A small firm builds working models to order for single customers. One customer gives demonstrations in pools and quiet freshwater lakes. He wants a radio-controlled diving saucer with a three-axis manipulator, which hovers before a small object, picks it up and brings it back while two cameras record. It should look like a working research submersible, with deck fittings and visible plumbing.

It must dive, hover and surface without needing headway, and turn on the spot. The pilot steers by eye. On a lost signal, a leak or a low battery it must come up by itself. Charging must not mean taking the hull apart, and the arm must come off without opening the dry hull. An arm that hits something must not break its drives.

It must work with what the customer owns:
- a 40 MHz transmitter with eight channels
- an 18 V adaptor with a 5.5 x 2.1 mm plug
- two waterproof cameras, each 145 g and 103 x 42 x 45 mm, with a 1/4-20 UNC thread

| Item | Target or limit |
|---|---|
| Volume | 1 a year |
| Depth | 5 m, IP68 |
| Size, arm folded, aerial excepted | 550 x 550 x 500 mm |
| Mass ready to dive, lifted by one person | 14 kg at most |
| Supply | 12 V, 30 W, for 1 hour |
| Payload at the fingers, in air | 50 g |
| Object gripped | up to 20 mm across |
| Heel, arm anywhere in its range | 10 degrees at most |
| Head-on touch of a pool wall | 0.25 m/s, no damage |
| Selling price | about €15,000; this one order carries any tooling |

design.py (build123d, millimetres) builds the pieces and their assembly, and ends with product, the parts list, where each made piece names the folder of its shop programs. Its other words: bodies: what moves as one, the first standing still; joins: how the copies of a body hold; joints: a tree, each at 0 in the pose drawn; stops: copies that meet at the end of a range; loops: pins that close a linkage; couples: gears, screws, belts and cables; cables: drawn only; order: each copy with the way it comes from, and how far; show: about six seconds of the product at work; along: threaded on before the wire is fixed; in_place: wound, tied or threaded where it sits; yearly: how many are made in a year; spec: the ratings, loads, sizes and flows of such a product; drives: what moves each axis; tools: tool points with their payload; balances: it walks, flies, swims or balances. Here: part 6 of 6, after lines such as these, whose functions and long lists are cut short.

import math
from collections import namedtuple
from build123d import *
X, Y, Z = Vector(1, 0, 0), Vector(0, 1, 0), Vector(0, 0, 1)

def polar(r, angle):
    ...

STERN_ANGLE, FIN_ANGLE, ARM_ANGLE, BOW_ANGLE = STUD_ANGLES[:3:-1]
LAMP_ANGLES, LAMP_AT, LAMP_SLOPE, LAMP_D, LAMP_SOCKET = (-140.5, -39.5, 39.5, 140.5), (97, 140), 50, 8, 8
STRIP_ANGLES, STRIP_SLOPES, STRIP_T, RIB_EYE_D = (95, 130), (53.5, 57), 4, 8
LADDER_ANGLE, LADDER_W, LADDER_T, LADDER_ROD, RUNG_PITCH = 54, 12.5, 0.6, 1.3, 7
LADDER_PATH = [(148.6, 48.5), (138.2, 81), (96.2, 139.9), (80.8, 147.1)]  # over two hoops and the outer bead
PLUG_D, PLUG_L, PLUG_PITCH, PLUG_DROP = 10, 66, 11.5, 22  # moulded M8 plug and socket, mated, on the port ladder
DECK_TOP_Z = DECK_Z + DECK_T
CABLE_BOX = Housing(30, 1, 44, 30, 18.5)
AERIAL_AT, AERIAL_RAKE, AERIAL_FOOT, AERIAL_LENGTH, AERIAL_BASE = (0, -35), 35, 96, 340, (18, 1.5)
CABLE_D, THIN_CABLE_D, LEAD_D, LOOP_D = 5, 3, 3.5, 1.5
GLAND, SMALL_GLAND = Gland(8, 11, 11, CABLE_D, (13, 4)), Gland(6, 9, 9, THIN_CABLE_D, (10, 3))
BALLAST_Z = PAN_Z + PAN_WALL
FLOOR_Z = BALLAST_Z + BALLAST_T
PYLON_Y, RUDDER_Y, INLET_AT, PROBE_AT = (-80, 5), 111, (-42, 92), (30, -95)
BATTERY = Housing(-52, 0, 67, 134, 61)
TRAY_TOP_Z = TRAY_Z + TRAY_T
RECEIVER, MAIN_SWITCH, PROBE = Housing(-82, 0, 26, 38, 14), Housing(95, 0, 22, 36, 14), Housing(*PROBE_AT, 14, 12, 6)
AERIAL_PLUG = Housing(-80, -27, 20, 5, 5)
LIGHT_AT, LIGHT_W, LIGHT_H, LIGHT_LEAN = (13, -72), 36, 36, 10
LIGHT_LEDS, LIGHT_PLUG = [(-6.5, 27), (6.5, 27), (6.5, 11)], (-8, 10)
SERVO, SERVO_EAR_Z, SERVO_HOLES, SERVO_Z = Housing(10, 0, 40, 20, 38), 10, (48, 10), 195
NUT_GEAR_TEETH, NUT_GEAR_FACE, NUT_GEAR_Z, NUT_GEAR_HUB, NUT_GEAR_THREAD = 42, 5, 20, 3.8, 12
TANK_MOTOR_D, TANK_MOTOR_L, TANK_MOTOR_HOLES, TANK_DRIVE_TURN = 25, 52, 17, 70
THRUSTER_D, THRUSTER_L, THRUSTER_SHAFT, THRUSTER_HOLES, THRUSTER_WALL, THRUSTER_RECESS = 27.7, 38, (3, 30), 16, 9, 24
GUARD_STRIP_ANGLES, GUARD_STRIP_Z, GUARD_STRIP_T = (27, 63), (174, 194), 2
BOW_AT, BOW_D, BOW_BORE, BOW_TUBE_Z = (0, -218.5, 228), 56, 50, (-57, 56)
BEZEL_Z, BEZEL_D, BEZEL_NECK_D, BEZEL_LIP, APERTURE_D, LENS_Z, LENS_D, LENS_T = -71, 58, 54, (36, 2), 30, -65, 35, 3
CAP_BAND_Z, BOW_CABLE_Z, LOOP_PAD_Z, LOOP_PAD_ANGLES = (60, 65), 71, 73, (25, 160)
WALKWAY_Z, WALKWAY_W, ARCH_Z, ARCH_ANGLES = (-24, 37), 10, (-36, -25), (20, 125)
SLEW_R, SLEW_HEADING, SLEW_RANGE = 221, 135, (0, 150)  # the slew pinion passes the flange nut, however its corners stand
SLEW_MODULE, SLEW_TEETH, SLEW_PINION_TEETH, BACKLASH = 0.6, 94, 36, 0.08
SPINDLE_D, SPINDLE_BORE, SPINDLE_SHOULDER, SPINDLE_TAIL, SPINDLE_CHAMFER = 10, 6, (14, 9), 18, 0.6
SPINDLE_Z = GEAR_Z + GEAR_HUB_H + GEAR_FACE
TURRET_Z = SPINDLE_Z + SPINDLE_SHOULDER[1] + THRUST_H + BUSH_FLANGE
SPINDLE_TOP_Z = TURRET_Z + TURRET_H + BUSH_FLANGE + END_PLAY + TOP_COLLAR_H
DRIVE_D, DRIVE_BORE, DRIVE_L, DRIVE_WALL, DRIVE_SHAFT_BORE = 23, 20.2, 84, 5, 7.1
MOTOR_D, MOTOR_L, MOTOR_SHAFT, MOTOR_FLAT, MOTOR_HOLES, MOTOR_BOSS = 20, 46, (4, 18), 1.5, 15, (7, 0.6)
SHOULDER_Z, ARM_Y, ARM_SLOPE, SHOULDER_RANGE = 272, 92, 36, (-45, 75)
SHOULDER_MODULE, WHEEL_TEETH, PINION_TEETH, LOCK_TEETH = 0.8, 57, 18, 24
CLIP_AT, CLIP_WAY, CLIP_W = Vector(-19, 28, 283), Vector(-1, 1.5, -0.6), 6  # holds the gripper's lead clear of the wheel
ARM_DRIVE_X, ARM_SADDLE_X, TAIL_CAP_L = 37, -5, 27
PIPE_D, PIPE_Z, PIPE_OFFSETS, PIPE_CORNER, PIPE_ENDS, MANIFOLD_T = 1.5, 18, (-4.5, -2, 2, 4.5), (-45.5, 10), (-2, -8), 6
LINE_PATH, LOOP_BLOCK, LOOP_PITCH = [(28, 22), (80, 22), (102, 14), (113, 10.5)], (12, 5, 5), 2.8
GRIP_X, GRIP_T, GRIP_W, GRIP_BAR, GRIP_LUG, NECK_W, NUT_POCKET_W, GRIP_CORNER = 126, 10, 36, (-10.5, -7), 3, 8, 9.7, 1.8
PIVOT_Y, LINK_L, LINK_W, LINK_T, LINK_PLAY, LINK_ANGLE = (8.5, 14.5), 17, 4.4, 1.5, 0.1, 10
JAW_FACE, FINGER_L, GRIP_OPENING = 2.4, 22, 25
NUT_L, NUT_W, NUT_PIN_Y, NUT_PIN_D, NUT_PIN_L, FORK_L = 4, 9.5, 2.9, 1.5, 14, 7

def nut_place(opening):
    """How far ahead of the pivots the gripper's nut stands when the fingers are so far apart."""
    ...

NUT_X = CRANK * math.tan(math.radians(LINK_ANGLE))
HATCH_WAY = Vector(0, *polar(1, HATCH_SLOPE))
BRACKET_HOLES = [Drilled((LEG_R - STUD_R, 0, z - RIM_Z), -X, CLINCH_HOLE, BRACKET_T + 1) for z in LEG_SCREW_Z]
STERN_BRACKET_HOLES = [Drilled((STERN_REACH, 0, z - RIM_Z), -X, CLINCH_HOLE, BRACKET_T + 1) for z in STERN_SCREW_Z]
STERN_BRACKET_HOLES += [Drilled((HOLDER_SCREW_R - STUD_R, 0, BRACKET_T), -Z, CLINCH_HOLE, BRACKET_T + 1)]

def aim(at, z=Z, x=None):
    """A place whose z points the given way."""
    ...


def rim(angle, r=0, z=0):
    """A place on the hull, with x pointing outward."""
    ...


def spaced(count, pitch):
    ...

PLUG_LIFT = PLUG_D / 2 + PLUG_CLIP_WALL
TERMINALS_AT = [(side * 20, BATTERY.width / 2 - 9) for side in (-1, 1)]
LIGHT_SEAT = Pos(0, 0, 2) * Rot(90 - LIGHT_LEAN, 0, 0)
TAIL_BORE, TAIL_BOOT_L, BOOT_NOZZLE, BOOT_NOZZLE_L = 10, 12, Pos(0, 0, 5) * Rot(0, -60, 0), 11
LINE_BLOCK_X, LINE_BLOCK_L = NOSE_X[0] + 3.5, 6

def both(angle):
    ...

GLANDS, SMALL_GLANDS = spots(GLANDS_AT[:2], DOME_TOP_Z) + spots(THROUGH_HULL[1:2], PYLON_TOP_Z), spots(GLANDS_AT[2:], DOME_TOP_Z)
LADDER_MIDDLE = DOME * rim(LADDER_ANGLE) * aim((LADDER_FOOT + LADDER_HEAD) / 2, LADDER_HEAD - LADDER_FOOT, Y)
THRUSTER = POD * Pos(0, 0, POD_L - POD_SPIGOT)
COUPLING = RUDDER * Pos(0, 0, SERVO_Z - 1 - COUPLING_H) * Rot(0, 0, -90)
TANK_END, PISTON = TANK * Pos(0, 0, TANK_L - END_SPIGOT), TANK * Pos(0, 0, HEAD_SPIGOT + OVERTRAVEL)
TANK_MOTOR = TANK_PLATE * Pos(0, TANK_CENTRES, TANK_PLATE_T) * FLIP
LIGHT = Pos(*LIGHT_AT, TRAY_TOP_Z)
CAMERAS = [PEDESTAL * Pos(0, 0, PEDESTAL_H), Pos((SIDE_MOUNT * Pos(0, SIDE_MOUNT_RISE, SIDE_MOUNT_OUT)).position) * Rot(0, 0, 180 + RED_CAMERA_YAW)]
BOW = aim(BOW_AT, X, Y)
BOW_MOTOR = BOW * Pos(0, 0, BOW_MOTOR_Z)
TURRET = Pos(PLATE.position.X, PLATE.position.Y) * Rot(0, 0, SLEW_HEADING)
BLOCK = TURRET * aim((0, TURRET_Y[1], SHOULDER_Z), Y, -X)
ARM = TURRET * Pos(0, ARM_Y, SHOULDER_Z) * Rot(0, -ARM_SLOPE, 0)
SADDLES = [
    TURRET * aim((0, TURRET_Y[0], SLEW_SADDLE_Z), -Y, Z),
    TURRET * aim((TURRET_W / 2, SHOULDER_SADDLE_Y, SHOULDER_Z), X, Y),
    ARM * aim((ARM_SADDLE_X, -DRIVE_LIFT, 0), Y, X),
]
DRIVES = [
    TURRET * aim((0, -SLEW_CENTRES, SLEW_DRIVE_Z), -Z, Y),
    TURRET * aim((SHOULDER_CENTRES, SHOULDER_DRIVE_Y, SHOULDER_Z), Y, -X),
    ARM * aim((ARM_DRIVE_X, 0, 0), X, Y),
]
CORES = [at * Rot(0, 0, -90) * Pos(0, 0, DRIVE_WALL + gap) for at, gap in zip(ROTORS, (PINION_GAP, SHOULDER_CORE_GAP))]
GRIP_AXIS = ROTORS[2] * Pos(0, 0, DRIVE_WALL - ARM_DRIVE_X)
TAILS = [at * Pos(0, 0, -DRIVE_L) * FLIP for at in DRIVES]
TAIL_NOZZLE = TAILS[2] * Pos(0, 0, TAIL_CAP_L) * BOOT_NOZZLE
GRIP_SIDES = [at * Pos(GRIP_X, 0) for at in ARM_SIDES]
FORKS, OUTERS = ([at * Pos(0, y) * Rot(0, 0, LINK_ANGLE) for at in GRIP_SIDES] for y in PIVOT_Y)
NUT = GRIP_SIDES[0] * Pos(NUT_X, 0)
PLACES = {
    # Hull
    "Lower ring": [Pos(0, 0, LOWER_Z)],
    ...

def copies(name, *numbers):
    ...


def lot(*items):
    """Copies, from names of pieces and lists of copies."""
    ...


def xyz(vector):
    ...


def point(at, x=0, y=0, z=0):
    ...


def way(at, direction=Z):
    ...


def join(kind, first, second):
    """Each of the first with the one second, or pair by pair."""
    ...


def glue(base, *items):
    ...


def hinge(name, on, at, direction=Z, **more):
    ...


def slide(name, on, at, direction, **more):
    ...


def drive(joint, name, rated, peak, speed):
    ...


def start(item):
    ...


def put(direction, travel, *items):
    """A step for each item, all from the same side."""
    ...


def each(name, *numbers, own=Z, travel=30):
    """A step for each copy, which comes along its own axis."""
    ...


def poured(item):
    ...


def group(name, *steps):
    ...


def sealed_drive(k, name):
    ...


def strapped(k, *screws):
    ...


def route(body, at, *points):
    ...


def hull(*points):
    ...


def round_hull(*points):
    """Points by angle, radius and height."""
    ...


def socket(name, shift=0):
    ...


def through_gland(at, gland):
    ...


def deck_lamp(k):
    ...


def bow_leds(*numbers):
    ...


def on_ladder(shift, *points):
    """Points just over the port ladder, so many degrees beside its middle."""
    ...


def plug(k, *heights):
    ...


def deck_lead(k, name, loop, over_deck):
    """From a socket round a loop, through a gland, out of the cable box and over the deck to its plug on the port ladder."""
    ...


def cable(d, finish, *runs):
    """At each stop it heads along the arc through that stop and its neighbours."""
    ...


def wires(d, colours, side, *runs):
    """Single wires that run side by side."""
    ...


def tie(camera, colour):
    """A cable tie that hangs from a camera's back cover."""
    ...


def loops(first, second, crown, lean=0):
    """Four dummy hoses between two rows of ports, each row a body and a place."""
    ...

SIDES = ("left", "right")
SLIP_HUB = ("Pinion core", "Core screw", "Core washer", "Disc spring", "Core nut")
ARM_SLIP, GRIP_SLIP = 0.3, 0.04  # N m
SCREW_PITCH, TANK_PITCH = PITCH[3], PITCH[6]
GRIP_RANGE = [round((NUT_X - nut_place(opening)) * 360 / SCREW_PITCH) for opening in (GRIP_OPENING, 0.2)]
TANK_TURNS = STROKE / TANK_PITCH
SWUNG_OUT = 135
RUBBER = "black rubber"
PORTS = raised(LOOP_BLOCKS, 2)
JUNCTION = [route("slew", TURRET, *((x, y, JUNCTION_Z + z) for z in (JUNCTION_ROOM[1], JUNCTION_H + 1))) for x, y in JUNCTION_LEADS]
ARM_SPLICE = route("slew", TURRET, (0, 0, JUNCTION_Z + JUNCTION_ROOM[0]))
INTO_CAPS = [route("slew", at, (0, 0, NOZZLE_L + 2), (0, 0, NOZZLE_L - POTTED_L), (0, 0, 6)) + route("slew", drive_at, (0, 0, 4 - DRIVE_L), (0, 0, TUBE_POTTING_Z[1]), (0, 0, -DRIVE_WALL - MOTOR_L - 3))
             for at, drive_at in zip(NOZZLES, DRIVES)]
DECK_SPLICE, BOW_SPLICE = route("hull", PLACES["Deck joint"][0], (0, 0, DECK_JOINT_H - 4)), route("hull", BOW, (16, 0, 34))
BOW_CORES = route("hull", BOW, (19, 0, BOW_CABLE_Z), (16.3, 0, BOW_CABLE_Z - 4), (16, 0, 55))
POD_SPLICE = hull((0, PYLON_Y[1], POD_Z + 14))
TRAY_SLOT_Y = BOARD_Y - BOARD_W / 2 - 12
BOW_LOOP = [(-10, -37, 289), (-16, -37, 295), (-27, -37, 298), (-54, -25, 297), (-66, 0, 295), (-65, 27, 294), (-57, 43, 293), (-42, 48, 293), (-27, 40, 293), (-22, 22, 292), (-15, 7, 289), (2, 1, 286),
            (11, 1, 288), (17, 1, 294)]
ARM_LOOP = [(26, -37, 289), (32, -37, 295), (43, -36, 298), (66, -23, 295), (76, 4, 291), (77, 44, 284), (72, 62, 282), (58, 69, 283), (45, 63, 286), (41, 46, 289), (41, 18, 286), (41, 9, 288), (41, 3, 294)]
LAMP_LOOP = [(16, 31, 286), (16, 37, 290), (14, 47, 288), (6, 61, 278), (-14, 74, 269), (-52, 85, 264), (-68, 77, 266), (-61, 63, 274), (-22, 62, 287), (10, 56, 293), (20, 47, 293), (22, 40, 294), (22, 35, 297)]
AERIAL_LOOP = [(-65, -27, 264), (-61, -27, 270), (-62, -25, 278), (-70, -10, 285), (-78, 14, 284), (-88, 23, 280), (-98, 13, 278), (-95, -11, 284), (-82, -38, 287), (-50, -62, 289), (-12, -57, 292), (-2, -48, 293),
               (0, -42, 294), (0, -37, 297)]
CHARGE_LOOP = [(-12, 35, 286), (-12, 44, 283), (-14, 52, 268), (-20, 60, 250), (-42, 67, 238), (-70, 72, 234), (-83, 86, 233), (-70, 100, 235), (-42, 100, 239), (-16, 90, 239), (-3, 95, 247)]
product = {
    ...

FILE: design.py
    "bodies": {
        "hull": lot("Lower ring"),
        "slew": lot("Turret", "Turret bush", "Slew saddle", "Shoulder saddle", "Saddle screw", "Spare bolt", "Eye bolt", "Slew motor", "Shoulder motor", "Slew cap", "Shoulder cap",
                    "Bearing block", "Shoulder bush", "Block screw", "Band stud", "Band nut", copies("Drive tube", 1, 2), copies("Drive seal", 1, 2), copies("Drive screw", 1, 2, 3, 4),
                    copies("Tube band", 1, 2, 3, 4), copies("Band screw", *range(1, 8)), copies("Loop block", 3, 4, 5), copies("Lead potting", 1, 2),
                    copies("Potting dam", 1, 2), copies("Tube potting", 1, 2), "Slew pin", "Shoulder pin", "Lead clip", "Junction", "Junction gel", "Junction screw", "Cable clamp", "Cable clamp screw"),
        "slew rotor": lot("Slew motor shaft", "Slew pinion", *(copies(name, 1) for name in SLIP_HUB)),
        "shoulder rotor": lot("Shoulder motor shaft", "Shoulder pinion", *(copies(name, 2) for name in SLIP_HUB)),
        "shoulder": lot("Shoulder shaft", "Stop finger", "Lock gear", "Lock screw", "Wheel", "Boot", "Arm saddle", "Arm screw", "Gripper motor", "Tail cap", "Tail boot", "Nose collar", "Forearm strap",
                        "Root screw", "Root nut", "Tip screw", "Front manifold", "Rear manifold", "Pipe A", "Pipe B", "Pipe C", "Pipe D", "Line block", "Line", "Dummy ram", "Small ram",
                        "Gripper body", "Neck knob", copies("Drive tube", 3), copies("Drive seal", 3), copies("Drive screw", 5, 6), copies("Tube band", 5, 6),
                        copies("Band screw", 8, 9, 10, 11), copies("Loop block", 6, 7), copies("Lead potting", 3), copies("Potting dam", 3), copies("Tube potting", 3)),
        "gripper": lot("Gripper motor shaft", "Clutch cup", "Clutch disc", "Wave washer", "Clutch lid", "Universal joint", "Joint screw", "Gripper screw", "Screw clip", "Thrust washer",
                       "Stop washer", "Buffer", "Stop nut"),
        "gripper nut": lot("Gripper nut", "Nut pin"),
        **{f"{side} fork": copies("Fork link", 2 * k + 1, 2 * k + 2) + copies("Link pin", 2 * k + 1, 2 * k + 2) for k, side in enumerate(SIDES)},
        **{f"{side} link": copies("Outer link", 2 * k + 1, 2 * k + 2) + copies("Link pin", 2 * k + 5, 2 * k + 6) for k, side in enumerate(SIDES)},
        **{f"{side} finger": copies("Finger", k + 1) for k, side in enumerate(SIDES)},
        "main propeller": lot("Main motor shaft", "Main propeller"),
        "bow propeller": lot("Bow motor shaft", "Bow propeller"),
        "rudder": lot("Rudder", "Rudder stock", "Rudder coupling", "Coupling screw", "Servo spline"),
        "tank": lot("Nut gear", "Bearing inner ring", "Nut gear shim", "Nut gear clip"),
        "tank rotor": lot("Tank motor shaft", "Tank pinion", "Pinion screw"),
        "piston": lot("Piston", "Piston ring", "Piston rod", "Guide rod", "Magnet"),
    },
    "joins": [
        *glue("Lower ring", "Lower hull", "Guard strip"),
        *glue("Lower hull", "Leak probe"),
        *glue("Upper ring", "Dome", "Strut", "Buoy seat", "Vent box", "Filter box", "Stern grille"),
        *glue("Dome", "Doubler", "Window", "Rib", "Rib foot", "Hatch collar", "Charging well", "Light strip"),
        *glue(copies("Rib", 5), "Rib eye"),
        *glue("Window", "Sill"),
        *glue("Low hoop", "Rib", "Ladder"),
        *glue("Middle hoop", "Rib"),
        *glue("Guard wire", copies("Rib", 3, 4)),
        *glue(copies("Side hoop", 1), copies("Rib", 1, 2)),
        *glue(copies("Side hoop", 2), copies("Rib", 5, 6)),
        *glue("Mesh collar", "Rib", "Ladder", "Deck lamp", "Deck grille"),
        *glue("Hatch plug", "Hatch cover", "Handle pin"),
        *glue(copies("Ladder", 2), "Plug clip"),
        *glue("Deck grille", "Cable box", "Deck box", "Plinth", "Deck fin", "Aerial foot"),
        *glue("Cable box", "Cable lid"),
        *glue("Plinth", "Pedestal"),  # by the mount's own adhesive pad, as the side mount
        *glue(copies("Small gland", 1), "Deck joint"),
        *glue("Battery strap", "Battery pad"),
        *glue("Tray", "Receiver", "Main switch", "Aerial plug", "Light foot"),  # by foam tape
        *glue("Light foot", "Light board"),
        *glue("Tank cylinder", "Tank cradle", "Tank head", "Tank sensor"),
        *glue("Piston", "Piston rod", "Guide rod", "Magnet"),
        *glue("Tank end", "Bearing outer ring"),
        *glue("Pod tube", "Pod nose", "Pod sleeve", "Pod collar", "Keel weight"),
        *glue("Pod collar", lot("Front pylon", "Pylon")),
        *glue("Tee", "Upright"),
        *glue(copies("Cross tube", 2) + copies("Side tube", 1), "Skid weight"),
        *glue(copies("Cross tube", 1), copies("Elbow", 1, 2)),
        *glue(copies("Cross tube", 2), copies("Elbow", 3, 4), copies("Tee", 1, 4)),
        *glue(copies("Side tube", 1), copies("Elbow", 1, 4), copies("Tee", 2)),
        *glue(copies("Side tube", 2), copies("Elbow", 2, 3), copies("Tee", 3)),
        *glue("Long rail", copies("Yellow float", 1, 2, 3, 5, 6, 7), copies("Black float", 1, 2, 3)),
        *glue("Short rail", copies("Yellow float", 4, 8), copies("Black float", 4)),
        *glue("Arm plate", copies("Black float", 5)),
        *glue("Float post", "Blue float"),
        *glue("Buoy seat", "Buoy"),
        *glue("Vent box", "Vent"),
        *glue("Stern band", "Side mount"),
        *glue("Bow tube", "Bow cradle", "Bezel", "Lamp ring", "Lamp band", "Bow LED", "Walkway"),
        *glue("Bezel", "Lens", "Spot lamp"),
        *glue("Thruster collar", "Cap potting", "Motor cap", "Collar port"),
        *glue("Motor cap", "Cap band", copies("Loop block", 1, 2)),
        *glue("Slew gear", "Gear dowel"),
        *glue("Slew saddle", "Slew pin"),
        *glue("Junction", "Junction gel"),
        *glue("Bearing block", "Shoulder pin", "Lead clip", copies("Loop block", 3, 4)),
        *glue("Shoulder saddle", copies("Loop block", 5)),
        *glue("Arm saddle", copies("Loop block", 6, 7)),
        *glue("Drive tube", lot("Slew cap", "Shoulder cap", "Tail cap")),
        *glue(copies("Drive tube", 1, 1, 2, 2, 3, 3), "Tube band"),  # a drive comes off with its bands
        *glue(copies("Drive tube", 3), "Nose collar", "Front manifold", "Rear manifold"),
        *glue("Drive tube", "Tube potting"),
        *glue("Tube potting", "Potting dam"),
        *glue("Tail cap", "Tail boot"),
        *(pair for base in ("Front manifold", "Rear manifold") for pair in glue(base, "Pipe A", "Pipe B", "Pipe C", "Pipe D")),
        *glue("Line block", "Nose collar", "Line"),
        *glue("Forearm strap", "Dummy ram"),
        *glue(copies("Forearm strap", 1) + copies("Tube band", 6), "Small ram"),
        *glue("Gripper body", "Neck knob"),
        *glue("Gripper nut", "Nut pin"),
        *glue(lot("Slew cap", "Shoulder cap", "Tail boot"), "Lead potting"),
        # What passes through a wet wall is bedded in a sealant that lets go again
        *glue("Dome", copies("Gland", 1, 2), "Small gland"),
        *glue("Lower hull", "Pylon", "Front pylon", "Rudder tube", "Inlet"),
        *glue("Tank head", "Hose elbow"),
        *glue(copies("Drive tube", 1, 1, 2, 2, 3, 3), "Drive screw"),
        *glue(lot("Pod tail", "Pod tail", "Thruster collar", "Thruster collar"), "Thruster screw"),
        # Thread locker; the arm's screws and all set screws get it too
        *glue("Ballast plate", "Trim stud"),
        *glue("Gripper screw", "Stop nut"),
        *glue("Buffer", "Stop washer", copies("Stop nut", 1)),
        *glue("Pinion core", "Core nut"),
        *glue("Clutch cup", "Clutch lid"),
        *glue(lot("Main motor shaft", "Bow motor shaft"), lot("Main propeller", "Bow propeller")),
        *join("solder", "Rudder", "Rudder stock"),
        *join("press", "Rudder seal", "Rudder tube"),
        *join("press", "Thruster seal", lot("Pod tail", "Thruster collar")),
        *join("press", "Drive seal", "Drive tube"),
        *join("press", lot("Inlet", "Hose elbow"), "Hose"),
        *join("clamp", "Hose clip", "Hose"),
        *join("clamp", copies("Plug clip", 1, 1, 2, 2), copies("Cable plug", 1, 2, 1, 2)),
        *join("press", "Bearing inner ring", "Nut gear"),
        *join("press", "Leg nut", [copy for copy in copies("Rim bracket") for _ in BRACKET_HOLES]),
        *join("press", "Stern nut", [copy for copy in copies("Stern bracket") for _ in STERN_BRACKET_HOLES]),
        *join("press", "Turret bush", "Turret"),
        *join("press", "Shoulder bush", "Bearing block"),
        *join("press", "Wheel", "Boot"),
        # O-rings are stretched into their grooves
        *join("press", lot("Piston ring", "Tail ring", "Cap seal", "Cap ring", "Collar ring", "Hatch ring"), lot("Piston", "Pod tail", "Thruster collar", "Bow tube", "Thruster collar", "Hatch plug")),
        *join("press", "Link pin", copies("Fork link", 2, 2, 3, 3) + copies("Outer link", 2, 2, 3, 3)),
        *join("stake", "Link pin", copies("Fork link", 1, 1, 4, 4) + copies("Outer link", 1, 1, 4, 4)),
    ],
    "joints": [
        # The pilot steers the arm by eye. Each axis ends on a stop; there, and wherever the arm meets something, its clutch slips
        hinge("slew", "hull", TURRET * Pos(0, 0, TURRET_Z), range=list(SLEW_RANGE)),
        hinge("slew rotor", "slew", DRIVES[0], -Z),
        hinge("shoulder", "slew", BLOCK, -Z, range=[angle - ARM_SLOPE for angle in SHOULDER_RANGE], after={"slew": SWUNG_OUT}),
        hinge("shoulder rotor", "slew", DRIVES[1], -Z),
        hinge("gripper", "shoulder", DRIVES[2], range=GRIP_RANGE),
        slide("gripper nut", "shoulder", NUT, X),
        *(hinge(f"{side} fork", "shoulder", at) for side, at in zip(SIDES, FORKS)),
        *(hinge(f"{side} link", "shoulder", at) for side, at in zip(SIDES, OUTERS)),
        *(hinge(f"{side} finger", f"{side} fork", at) for side, at in zip(SIDES, PLACES["Finger"])),
        hinge("main propeller", "hull", THRUSTER),
        hinge("bow propeller", "hull", BOW_MOTOR),
        hinge("rudder", "hull", COUPLING, range=[-35, 35]),
        hinge("tank", "hull", TANK_END, -Z, range=[0, 360 * TANK_TURNS]),
        hinge("tank rotor", "hull", TANK_MOTOR),
        slide("piston", "hull", PISTON, Z),
    ],
    "stops": [
        *({"joint": "slew", "at": angle, "between": ["Slew pin-1", stop]} for angle, stop in zip(SLEW_RANGE, copies("Slew stop"))),
        *({"joint": "shoulder", "at": angle - ARM_SLOPE, "between": ["Stop finger-1", pin]} for angle, pin in zip(SHOULDER_RANGE, copies("Shoulder pin"))),
        {"joint": "gripper nut", "at": nut_place(GRIP_OPENING) - NUT_X, "between": ["Gripper nut-1", "Stop washer-1"]},
    ],
    "loops": [
        *({"between": [f"{side} finger", f"{side} link"], "at": point(at, LINK_L), "axis": xyz(way(at))} for side, at in zip(SIDES, OUTERS)),
        *({"between": [f"{side} fork", "gripper nut"], "type": "slot", "at": point(grip, NUT_X, NUT_PIN_Y), "axis": xyz(way(at)), "along": xyz(way(at, Y))}
          for side, at, grip in zip(SIDES, FORKS, GRIP_SIDES)),
    ],
    "couples": [
        {"follows": "slew rotor", "drive": "slew", "ratio": SLEW_TEETH / SLEW_PINION_TEETH, "between": ["Slew pinion-1", "Slew gear-1"]},
        {"follows": "shoulder rotor", "drive": "shoulder", "ratio": -WHEEL_TEETH / PINION_TEETH, "between": ["Shoulder pinion-1", "Wheel-1"]},
        {"follows": "gripper nut", "drive": "gripper", "ratio": -SCREW_PITCH / 360, "between": ["Gripper nut-1", "Gripper screw-1"]},
        {"follows": "tank rotor", "drive": "tank", "ratio": -NUT_GEAR_TEETH / PINION_TEETH, "between": ["Tank pinion-1", "Nut gear-1"]},
        {"follows": "piston", "drive": "tank", "ratio": TANK_PITCH / 360, "between": ["Piston rod-1", "Nut gear-1"]},
    ],
    "drives": [
        # The arm's peaks are what its slip clutches let through, the others what the controller's current limits do
        drive("slew", "Slew motor", 0.75, round(ARM_SLIP * SLEW_TEETH / SLEW_PINION_TEETH, 2), 34),
        drive("shoulder", "Shoulder motor", 0.9, round(ARM_SLIP * WHEEL_TEETH / PINION_TEETH, 2), 28),
        drive("gripper", "Gripper motor", 0.04, GRIP_SLIP, 2700),
        drive("tank", "Tank motor", 0.42, 0.52, 640),
        drive("main propeller", "Main motor", 0.017, 0.036, 25800),
        drive("bow propeller", "Bow motor", 0.017, 0.036, 33000),
        {"joint": "rudder", "by": lot("Servo", "Servo spline"), "rated": 0.2, "peak": 0.5, "speed": 300},
    ],
    "tools": [{"on": "Gripper body-1", "at": point(ARM, GRIP_X + LINK_L + FINGER_L - 5), "payload_kg": 0.05}],

    # Supply: the battery gives 12 V through the 7.5 A fuse and the magnetic main switch, which cuts every drive; the controller's converter gives 5 V, 1 A.
    # 12 V, one DRV8871 bridge each, with its own limit: main motor, 1.9 A (pod cable); bow motor, 1.9 A (bow cable, two cores and two plug poles each way);
    #   tank motor, 1.4 A (yellow and white wires); slew and shoulder motors, 0.19 A, and gripper motor, 0.4 A (arm cable, up the hollow spindle to the junction, then a lead to each).
    #   The arm's limits lie a fifth over its clutches' torques. The bow motor's bridge stays off while an axis of the arm moves.
    # 12 V, one high-side switch behind its own 0.75 A resettable fuse: spot lamp and bow LEDs (bow cable), deck lamps and light strip (yellow leads), light board.
    # 5 V: rudder servo, receiver, both tank sensors, leak probe. On a lost signal, a leak or a low battery the motors stop and the tank empties.
    # The aerial has a gland, a lead and a connector of its own, and goes straight to the receiver.
    # The battery is charged from an 18 V adaptor through the socket under the aft hatch. The controller holds it to 0.35 A and to the float voltage, 13.7 V, at which it hardly gasses,
    #   behind a diode and a 1.1 A resettable fuse. Six vents, 95 mm2 in all, air the hull through the open hatch, which also takes a pump for the leak test.
    # No two of the controller's sockets are alike, but for the two lamp sockets, which are one circuit; a diode across the supply blows the fuse if the battery is reversed.
    # Each lead to the dome lies in a long loop, so that the dome lifts 200 mm, and a hand reaches the plugs under its flange.
    "cables": [
        *(cable(2.5, colour, socket("battery", x / 8), hull((BATTERY.x + x / 2, 42, 287), (BATTERY.x + x, y, 268), (BATTERY.x + x, y, FLOOR_Z + BATTERY.height + 6)))
          for colour, (x, y) in zip(("red rubber", RUBBER), TERMINALS_AT)),
        *(cable(2, "red rubber", socket("switch", s), hull((-19, 19 + s, 286), (-2, 12 + s, 279), (60, 16 + s, 280), (MAIN_SWITCH.x - 10, 2 * s, 283), (MAIN_SWITCH.x - 5, 2 * s, TRAY_TOP_Z + MAIN_SWITCH.height)))
          for s in both(2)),
        *wires(1.5, "red black", X, socket("charge"), hull(*CHARGE_LOOP), route("hull", PLACES["Charging socket"][0], (0, 0, -20), (0, 0, -13))),
        *wires(1.2, "brown red orange", Y, socket("receiver"), hull((-66, 4, 288), (RECEIVER.x, 4, 282), (RECEIVER.x, 4, TRAY_TOP_Z + RECEIVER.height))),
        *wires(1.2, "brown red orange", X, socket("servo"), hull((42, 36, 283), (41, 50, 276), (34, 75, 262), (28, 102, 244), (SERVO.x + 15, RUDDER_Y, SERVO_Z + SERVO.height))),
        *wires(1.2, "red black", X, socket("light"), hull((29, 21, 285), (31, 4, 278), (12, -20, 277), (8, -40, 276), (LIGHT_AT[0] + LIGHT_PLUG[0], -52, 274)), route("hull", LIGHT * LIGHT_SEAT, (*LIGHT_PLUG, -12), (*LIGHT_PLUG, -6))),
        *wires(1.2, "green black", X, socket("probe"),
               hull((-52, -34, 288), (-46, TRAY_SLOT_Y, 272), (-38, TRAY_SLOT_Y - 2, 246), (-10, -84, 210), (PROBE.x - 8, PROBE.y, 184), (*PROBE_AT, BALLAST_Z + PROBE.height))),
        cable(CABLE_D, "white rubber", socket("thruster"), hull((-31, -49, 293), (-15, TRAY_SLOT_Y, 277), (-12, TRAY_SLOT_Y, 252), (-9, -38, 228), (-4, -12, 210), (-1, 2, 197)),
              through_gland(GLANDS[2], GLAND)[::-1], POD_SPLICE),
        *(cable(1.5, colour, POD_SPLICE, route("hull", THRUSTER, *((*polar(11, 90 + s * a), z) for a, z in ((45, -59), (110, -61), (170, -58), (250, -52))), (0, s * THRUSTER_D / 4, -THRUSTER_L - 4)))
          for colour, s in (("red rubber", 1), ("blue rubber", -1))),
        *(cable(2, colour, socket("tank", s), hull((-26 + s, -45, 285), (-25 + s, -60, 278), (-16 + s, -86 + s, 270), (-6, -110 + s, 246), (4, -128, 226 + 3 * s)),
                route("hull", TANK_MOTOR, (-3, -5 * s, -TANK_MOTOR_L - 7), (0, -5 * s, -TANK_MOTOR_L - 4)))
          for colour, s in (("yellow rubber", 1.25), ("white rubber", -1.25))),
        *wires(1.2, "white black", Y, socket("sensors", -1), hull((57, 9, 284), (68, 28, 277), (86, 54, 262)), route("hull", PLACES["Tank sensor"][0], (0, 0, 14), (0, 0, 4))),
        *wires(1.2, "blue black", Y, socket("sensors", 1), hull((60, -28, 287), (49, TRAY_SLOT_Y, 270), (54, TRAY_SLOT_Y, 254), (82, -54, 247)),
               route("hull", PLACES["Tank sensor"][1], (5, 0, 10), (0, 0, 4))),
        cable(1.5, RUBBER, hull((RECEIVER.x - 6, -12, TRAY_TOP_Z + RECEIVER.height), (RECEIVER.x - 10, -17, 279), (AERIAL_PLUG.x - 17, -26, 270), (AERIAL_PLUG.x - AERIAL_PLUG.length / 2, AERIAL_PLUG.y, TRAY_TOP_Z + 2.5))),
        cable(THIN_CABLE_D, RUBBER, hull((AERIAL_PLUG.x + AERIAL_PLUG.length / 2, AERIAL_PLUG.y, TRAY_TOP_Z + 2.5), *AERIAL_LOOP), through_gland(SMALL_GLANDS[1], SMALL_GLAND), hull((*AERIAL_AT, DECK_TOP_Z))),
        cable(THIN_CABLE_D, RUBBER, socket("deck lamps"), hull(*LAMP_LOOP), through_gland(SMALL_GLANDS[0], SMALL_GLAND), DECK_SPLICE),
        *wires(1.1, "yellow yellow", Z, DECK_SPLICE, hull((32, 33, 328), (52, 33, 327)), round_hull((130, 76, 327)), deck_lamp(3)),
        *(wire for k, a, b in ((3, LAMP_ANGLES[3], 360 + LAMP_ANGLES[0]), (0, *LAMP_ANGLES[:2]), (1, *LAMP_ANGLES[1:3]))
          for wire in wires(1.1, "yellow yellow", Z, deck_lamp(k)[::-1], round_hull(*((a + (b - a) * step / 6, 81, 325) for step in range(1, 6))), deck_lamp((k + 1) % 4))),
        *wires(1.1, "yellow yellow", Z, deck_lamp(3)[::-1], round_hull((135, 94, 322), (130, 100, 316), (128, 97, 306), (STRIP_ANGLES[1] - 2, 88, 302.5))),
        deck_lead(0, "bow", BOW_LOOP, [(25, -28, 338), (42, -40, 334)]),
        cable(CABLE_D, RUBBER, plug(0, 0, -0.8, -1.1), round_hull((50, 168, 228), (39, 184, 222), (28, 187, 225)), route("hull", BOW, (38, 0, BOW_CABLE_Z + 1), (30, 0, BOW_CABLE_Z)), BOW_CORES[:1]),
        cable(LEAD_D, RUBBER, BOW_CORES, BOW_SPLICE),  # its six cores, without their jacket, pass the motor
        *(cable(1.5, colour, BOW_SPLICE, route("hull", BOW, (12, 4 * s, 26), (4, 6 * s, 27)), route("hull", BOW_MOTOR, (0, s * THRUSTER_D / 4, -THRUSTER_L - 4)))
          for colour, s in (("red rubber", 1), ("blue rubber", -1))),
        *wires(1.2, "red black", Y, BOW_SPLICE, route("hull", BOW, (15, 0, 15), (4, 0, -15), (0, 0, LENS_Z + LENS_T + 30))),
        *wires(1.2, "red black", X, BOW_SPLICE, route("hull", BOW, (14, 10, 24), (-4, 17, 23)), bow_leds(4, 5, 6, 7)),
        *wires(1.2, "red black", X, BOW_SPLICE, route("hull", BOW, (16, 8, 20), (4, 16, -20)), bow_leds(0, 1, 2, 3)),
        deck_lead(1, "arm", ARM_LOOP, [(46, -26, 337), (57, -38, 333)]),
        # The arm's cable is laid untwisted at half slew, and takes 75 degrees each way over its 400 mm from plug to junction
        cable(CABLE_D, RUBBER, plug(1, 0, -0.8, -1.1),
              round_hull((54, 172, 226), (47, 189, 215), (40, 190, 218), (32, 192, 213), (30, 201, 199), (33, 209, 184), (44, 209, 185), (56, 208, 190), (61, 218, 185), (66, SLEW_R, 191)),
              route("hull", TURRET, (0, 0, SPINDLE_Z - SPINDLE_TAIL - 5), (0, 0, SPINDLE_Z - SPINDLE_TAIL - 2), (0, 0, SPINDLE_TOP_Z - 2)), ARM_SPLICE),
        *(wire for lead in JUNCTION for wire in wires(1.2, "red black", X, ARM_SPLICE, lead[:1])),
        cable(LEAD_D, RUBBER, JUNCTION[0], route("slew", TURRET, (0, -7, 338), (0, -15, 339)), INTO_CAPS[0]),
        cable(LEAD_D, RUBBER, JUNCTION[1], route("slew", TURRET, (7, -2, 338), (14, -9, 340), (22, -23, 327), (14, -46, 298), (-2, -62, 279), (1, -69, 265), (8, -69, 260)), INTO_CAPS[1]),
        cable(LEAD_D, RUBBER, JUNCTION[2], route("slew", TURRET, (-8, 2, 338), (-21, 5, 339), (-29, 9, 327), (-18, 13, 300), CLIP_AT - CLIP_WAY * 2, CLIP_AT + CLIP_WAY * 2, (-29, 46, 276), (-31, 62, 268)),
              route("shoulder", ARM, (-56, -27, 4), (-76, -28, 1), (-85, -18, 0)), route("shoulder", TAIL_NOZZLE, (0, 0, BOOT_NOZZLE_L), (0, 0, 3)),
              route("shoulder", TAILS[2], (0, 0, TAIL_CAP_L - 2), (0, 0, 0), (0, 0, DRIVE_WALL + MOTOR_L + 3 - DRIVE_L))),
        # One yellow sleeve over both deck cables, and a tie on each camera
        cable(11, "yellow rubber", round_hull((LADDER_ANGLE, 70, 331)), on_ladder(0, *LADDER_PATH[:1:-1]), route("hull", LADDER_MIDDLE, (0, -PLUG_LIFT, PLUG_L / 2 - PLUG_DROP + 2))),
        *(tie(camera, colour) for camera, colour in zip(CAMERAS, ("yellow rubber", "red rubber"))),
        # Dummy hoses, which carry nothing; their ends are bonded
        cable(2.5, "dark grey rubber", round_hull((-36, 146, 221), (-36, 165, 224), (-37.5, 185, 215), (-39.5, 190, 196), (-39, 203, 183))),
        cable(2.5, "dark grey rubber", round_hull((36, 146, 221), (36, 162, 219), (36.5, 177, 216), (37, 183.5, 209), (37, 184.5, 196))),
        cable(3, "yellow rubber", hull((CABLE_BOX.x + CABLE_BOX.length / 2, -8, 335), (66, -10, 336), (77, -14, 330), (68, -26, 326))),
        *(cable(LOOP_D, RUBBER, route("hull", port, (-5, 0, 3), (-10, 0, 12)), route("hull", BOW, (*polar(40, angle), 46), (*polar(BOW_D / 2 + 2, angle), WALKWAY_Z[1]))) for port, angle in zip(PORTS, (80, 100))),
        *(cable(LOOP_D, RUBBER, route("hull", port, (5, 0, 3), (8, 0, 13)), route("hull", PLACES["Collar port"][0], (9 * x, 7, 24), (x, 0, 9), (x, 0, 2)))
          for port, x in zip(PORTS, spaced(2, LOOP_PITCH)[::-1])),
        *loops(("hull", PORTS[0]), ("hull", PORTS[1]), Z * 42 - X * 4, 2),
        *loops(("slew", PORTS[2]), ("slew", PORTS[4]), Z * 30 + way(TURRET, X) * 12, 1),
        *loops(("slew", PORTS[3]), ("shoulder", PORTS[6]), Z * 27, 1),
        *loops(("shoulder", PORTS[5]), ("shoulder", ARM * aim((PIPE_CORNER[0], PIPE_ENDS[1], PIPE_Z), -Y, X)), way(ARM, Z * 22 - Y * 8), 2),
        *loops(("shoulder", ARM * aim((PIPE_ENDS[0], PIPE_CORNER[1], PIPE_Z), X, Y)), ("shoulder", ARM * aim((LINE_BLOCK_X - LINE_BLOCK_L / 2, 0, LINE_PATH[0][1]), -X, Y)), way(ARM, Z * 9), 1),
    ],
    "order": [
        group("tank end", start("Tank end"), put(Y, 20, lot("Bearing outer ring", "Bearing inner ring")), put(-Y, 40, "Nut gear"), put(Y, 10, "Nut gear shim"), each("Nut gear clip", own=X), put(-Y, 30, "Tank post")),
        group("tank drive", start("Tank plate"), put(-Y, 30, lot("Tank motor", "Tank motor shaft")), put(Y, 25, "Tank motor screw", "Tank pinion"), each("Pinion screw")),
        group("piston", start("Piston"), put(-Y, 30, "Piston ring", "Magnet", "Guide rod", "Piston rod")),
        group("tank", start("Tank cylinder"), put(Y, 20, "Tank head", "Hose elbow"), put(-Y, 120, "@piston", "@tank end"), each("End screw"), put(-Y, 40, "@tank drive", "Tank plate screw"),
              each("Tank sensor"), put(-Z, 20, "Tank cradle")),
        group("rudder", start("Rudder"), put(Z, 70, "Rudder stock")),
        group("rudder tube", start("Rudder tube"), put(-Z, 10, "Rudder seal")),
        group("tray", start("Tray"), put(Z, 20, "Board spacer"), put(-Z, 20, "Spacer nut"), put(Z, 30, "Controller", "Board screw", "Receiver", "Main switch", "Aerial plug", "Light foot"), each("Light board", own=Y)),
        group("pod tail", start("Pod tail"), put(Y, 20, copies("Thruster seal", 1)), put(-Y, 10, "Tail ring"), put(-Y, 40, lot("Main motor", "Main motor shaft")), put(Y, 35, copies("Thruster screw", 1, 2), "Main propeller")),
        group("pod", start("Pod tube"), put(Y, 90, copies("Pod collar", 2)), put(-Y, 160, copies("Pod collar", 1), "Keel weight", "Pod nose", "Pod sleeve"), put(Y, 60, "@pod tail", "Main cage"), each("Tail screw")),
        group("frame front", start(copies("Cross tube", 1)), put(-X, 20, copies("Elbow", 1)), put(X, 20, copies("Elbow", 2))),
        group("skid", start(copies("Side tube", 1)), each("Skid weight", 2, travel=240)),
        group("frame", start(copies("Cross tube", 2)), each("Skid weight", 1, travel=260), put(-X, 110, copies("Tee", 1), copies("Elbow", 4)), put(X, 110, copies("Tee", 4), copies("Elbow", 3)),
              put(-Y, 60, "@skid", copies("Side tube", 2), copies("Tee", 2, 3), "@frame front")),
        group("top camera", start(lot("Top camera", "Top camera shell"))),
        group("hatch", start("Hatch plug"), each("Hatch ring", own=-Z, travel=10), each("Hatch cover"), each("Handle pin", travel=20)),
        group("dome", start("Dome"), put(-Z, 20, "Doubler"), put(Z, 25, copies("Gland ring", 1, 2), copies("Gland", 1, 2), "Small gland ring", "Small gland"),
              put(-Z, 20, "Gland nut", "Small gland nut", "Upper ring"), put(Z - Y, 30, "Window", "Sill"), each("Rib foot", own=X + Z), each("Rib", own=X + Z),
              put(Z, 20, "Light strip"), each("Rib eye"),
              put(Z, 120, "Strut", "Low hoop"), each("Charging well"), each("Charging socket"), each("Socket nut", travel=15), each("Hatch collar"), put(Z, 120, "Middle hoop", "Side hoop", "Guard wire", "Mesh collar"),
              put(HATCH_WAY, 30, "@hatch"), each("Deck lamp"), each("Ladder", own=X + Z), each("Plug clip", own=-Y), each("Cable plug", travel=70),
              put(Z, 40, "Deck grille", "Deck joint", "Cable box", "Cable lid", "Deck box", "Plinth", "Deck fin", "Pedestal", "@top camera", lot("Aerial foot", "Aerial whip"))),
        *(group(f"strap {k}", start(copies("Battery strap", k)), put(-Z, 10, copies("Battery pad", k))) for k in (1, 2)),
        *(group(f"rim bracket {k}", start(copies("Rim bracket", k)), each("Leg nut", 2 * k - 1, 2 * k, travel=5)) for k in range(1, 7)),
        *(group(f"stern bracket {k}", start(copies("Stern bracket", k)), each("Stern nut", 3 * k - 2, 3 * k - 1, 3 * k, travel=5),
                put(Z, 40, copies("Spool holder", k), copies("Holder screw", k), copies("Spool", k)), each("Spool bolt", k, travel=50), each("Spool nut", k)) for k in (1, 2)),
        group("long rail", start("Long rail"), [{"put": lot(copies("Yellow float", 1, 2, 3, 5, 6, 7), copies("Black float", 1, 2, 3)), "along": "Long rail-1"}]),
        group("short rail", start("Short rail"), [{"put": lot(copies("Yellow float", 4, 8), copies("Black float", 4)), "along": "Short rail-1"}]),
        group("bezel", start("Bezel"), put(X, 40, "Lens", "Spot lamp", "Bezel ring")),
        group("bow thruster", start("Thruster collar"), put(X, 20, copies("Thruster seal", 2)), put(-X, 30, "Cap seal"), put(X, 60, "Motor cap", "Collar ring"), put(-X, 80, lot("Bow motor", "Bow motor shaft")),
              put(X, 35, copies("Thruster screw", 3, 4), "Bow propeller", "Bow cage"), each("Cage screw", travel=10), put(-X, 30, "Cap band"), each("Loop block", 1, 2), each("Collar port"), poured("Cap potting")),
        group("bow cylinder", start("Bow tube"), each("Bow LED"), put(Z, 20, "Walkway"), put(-X, 45, "Lamp band", "Lamp ring", "@bezel"), put(X, 45, "Cap ring", "@bow thruster"),
              each("Cap screw"), put(Y - Z, 20, "Bow cradle")),
        group("junction", start("Junction"), each("Cable clamp", own=-X), each("Cable clamp screw")),
        group("clutch", start("Clutch cup"), put(-way(GRIP_AXIS), 10, "Clutch disc", "Wave washer", "Clutch lid")),
        group("arm base", start("Arm plate"), put(-Z, 20, "Gusset block"), put(Z, 30, "Plate screw", "Slew gear", "Gear dowel", "Slew stop", "Spindle"), put(-Z, 20, "Spindle nut", copies("Black float", 5)), put(Z, 80, "Thrust collar")),
        *(group(name.lower(), start(copies("Pinion core", k)), each(name), *(each(part, k, travel=10) for part in SLIP_HUB[2:])) for k, name in enumerate(("Slew pinion", "Shoulder pinion"), 1)),
        group("slew drive", sealed_drive(1, "Slew motor"), each("Slew cap"), poured(copies("Lead potting", 1)), put(way(CORES[0]), 30, "@slew pinion"), each("Core screw", 1)),
        group("shoulder drive", sealed_drive(2, "Shoulder motor"), each("Shoulder cap"), poured(copies("Lead potting", 2)), put(way(CORES[1]), 30, "@shoulder pinion"), each("Core screw", 2)),
        group("gripper", start("Gripper body"), each("Gripper nut", own=X), each("Gripper screw", own=-Z, travel=50), each("Screw clip", own=X),
              each("Stop washer"), each("Buffer"), each("Stop nut"), each("Thrust washer", own=-Z), each("Neck knob"),
              each("Fork link", 1, 3, own=-Z), each("Outer link", 1, 3, own=-Z), each("Finger", own=X), each("Fork link", 2, 4), each("Outer link", 2, 4), each("Link pin"), each("Nut pin")),
        group("pipes", start("Front manifold"), *(each(f"Pipe {letter}", own=-X) for letter in "ABCD"), each("Rear manifold", own=-Y)),
        group("arm", sealed_drive(3, "Gripper motor"), each("Tail cap"), each("Tail boot"), poured(copies("Lead potting", 3)), each("Nose collar", own=X, travel=40),
              [{"put": [nut], "path": [xyz(way(at) * 4), xyz(way(at, Y) * 30)]} for nut, at in zip(copies("Root nut"), PLACES["Root nut"])], put(way(GRIP_AXIS), 30, "@clutch"), each("Universal joint"), each("Joint screw", 1),
              put(way(ARM, X), 20, "@gripper"), each("Joint screw", 2), each("Forearm strap"), each("Root screw"), each("Tip screw"), each("Dummy ram"),
              each("Line block"), each("Line", own=X), each("Arm saddle", own=-Z), strapped(3, 8, 9, 10, 11), each("Small ram"), each("Loop block", 6, 7), put(way(ARM), 30, "@pipes")),
        group("bearing block", start("Bearing block"), each("Shoulder bush"), each("Shoulder pin")),
        group("turret", start("Turret"), each("Turret bush"), put(way(BLOCK), 30, "@bearing block", "Block screw"),
              [{"put": ["Lock gear-1"], "path": [xyz(way(BLOCK) * -6), xyz(way(TURRET, -X) * 30)]}], each("Shoulder shaft", travel=40), each("Lock screw"),
              put(way(BLOCK), 45, "Stop finger", copies("Wheel", 1), "Boot", copies("Wheel", 2)), each("Slew saddle"), each("Slew pin", travel=10), each("Shoulder saddle"), each("Saddle screw"), each("Spare bolt"),
              put(way(SADDLES[0]), 30, "@slew drive"), strapped(1, 1, 2, 3), each("Band stud"), each("Band nut"), put(way(SADDLES[1]), 30, "@shoulder drive"), strapped(2, 4, 5, 6, 7),
              each("Loop block", 3, 4, 5), each("Lead clip", own=-X), put(way(BLOCK), 30, "@arm"), each("Arm screw")),
        *start("Lower ring"),
        *put(-Z, 50, "Floor post", "Ballast plate", "Floor screw", "Lower hull"),
        *put(Z, 80, "Stud", "Leak probe"),
        *put(-Z, 40, "Lock nut", copies("Cap nut", 8, 9, 10, 11), "Hull washer", "Pylon", "Front pylon", "Inlet", "@rudder tube", "Side plate", "Side plate screw"),
        *put(Z, 90, "Hull nut", copies("Gland ring", 3), copies("Gland", 3)),
        {"put": lot("Servo bracket"), "path": [[0, 0, 9], [0, -8, 0], [0, 0, 80]]},
        *put(Z, 90, "Bracket screw", "@tank", "Cradle screw"),
        {"put": ["Hose-1"], "in_place": "threaded"},  # bent by hand and pushed onto both tails
        {"put": lot("Hose clip"), "in_place": "opened"},  # they wait on the hose, and pliers slide them into place
        *put(-Z, 60, "@rudder"),
        *put(Z, 50, "Rudder coupling"),
        *put(Z, 90, lot("Servo", "Servo spline"), "Servo screw"),
        *each("Coupling screw"),
        *put(Z, 90, "Battery stop", "Battery", "@strap 1", "@strap 2", "Strap screw", "Trim stud"),
        *each("Trim weight", travel=90),
        *put(Z, 90, "Trim nut", "Tray post", "@tray", "Tray screw"),
        *put(-Z, 60, "@pod", "Upright", "@frame"),
        *put(Z, 120, "Hull ring", "Gasket", "Gap washer", "@dome", *(f"@rim bracket {k}" for k in range(1, 7)), "@stern bracket 1", "@stern bracket 2"),
        *put(Z, 60, "@long rail", "@short rail", "Gusset", "@bow cylinder"),
        *put(way(rim(sum(GUARD_STRIP_ANGLES) / 2), X), 10, "Guard strip"),
        *each("Rim washer", *range(1, 7)),
        *each("Bow cradle screw"),
        *each("Leg screw"),
        *put(Y, 80, "Stern band"),
        *each("Fin post"),
        *each("Rim washer", *range(7, 15)),
        *each("Stern screw"),
        *each("Post screw"),
        *each("Rail clamp", 1, 2),
        *({"put": [clamp], "path": [xyz(Z * 5), xyz(way(rim(angle), X) * 30)]} for clamp, angle in zip(copies("Rail clamp", 3, 4), (BOW_ANGLE, ARM_ANGLE))),
        *put(Z, 50, "Float post", "Blue float"),
        *put(-Z, 20, "Clamp screw"),
        *put(Z, 40, "@arm base", "Flange washer", "Flange nut", copies("Cap nut", *range(1, 8)), "Port fin", "Starboard fin", "Fin nut"),
        *each("Gusset screw", travel=10),
        *each("Fin screw"),
        *put(Z, 50, "Buoy seat", "Buoy", "Stern grille", "Vent box", "Vent", "Filter box"),
        *each("Side mount"),
        *put(Z, 20, lot("Side camera", "Side camera shell")),
        *put(Z, 90, "@turret", "Top collar"),
        *each("Collar screw"),
        {"put": ["Eye bolt-1"], "path": [[0, 0, 4.5], xyz(way(TURRET, -X) * 30)]},
        *put(Z, 40, "@junction", "Junction screw"),
        *poured("Junction gel"),
    ],
    "show": [
        {"move": {"slew": SWUNG_OUT, "shoulder": 5, "gripper": GRIP_RANGE[0], "main propeller": 720, "rudder": 25}, "seconds": 1.6},
        {"move": {"shoulder": -70, "bow propeller": 720, "rudder": -25}, "seconds": 1.1},
        {"light": True, "move": {"gripper": GRIP_RANGE[1] - 300}, "seconds": 0.8},
        {"move": {"shoulder": 0, "tank": 3600, "rudder": 0}, "seconds": 1.1},
        {"move": {"slew": 0, "main propeller": 1440}, "seconds": 1.4},
    ],
    "spec": {"grams": 12100, "volts": 12, "watts": 30, "ip": 68, "run_hours": 1, "loads": [{"in": "Tank cylinder-1", "bar": 0.5}]},
}
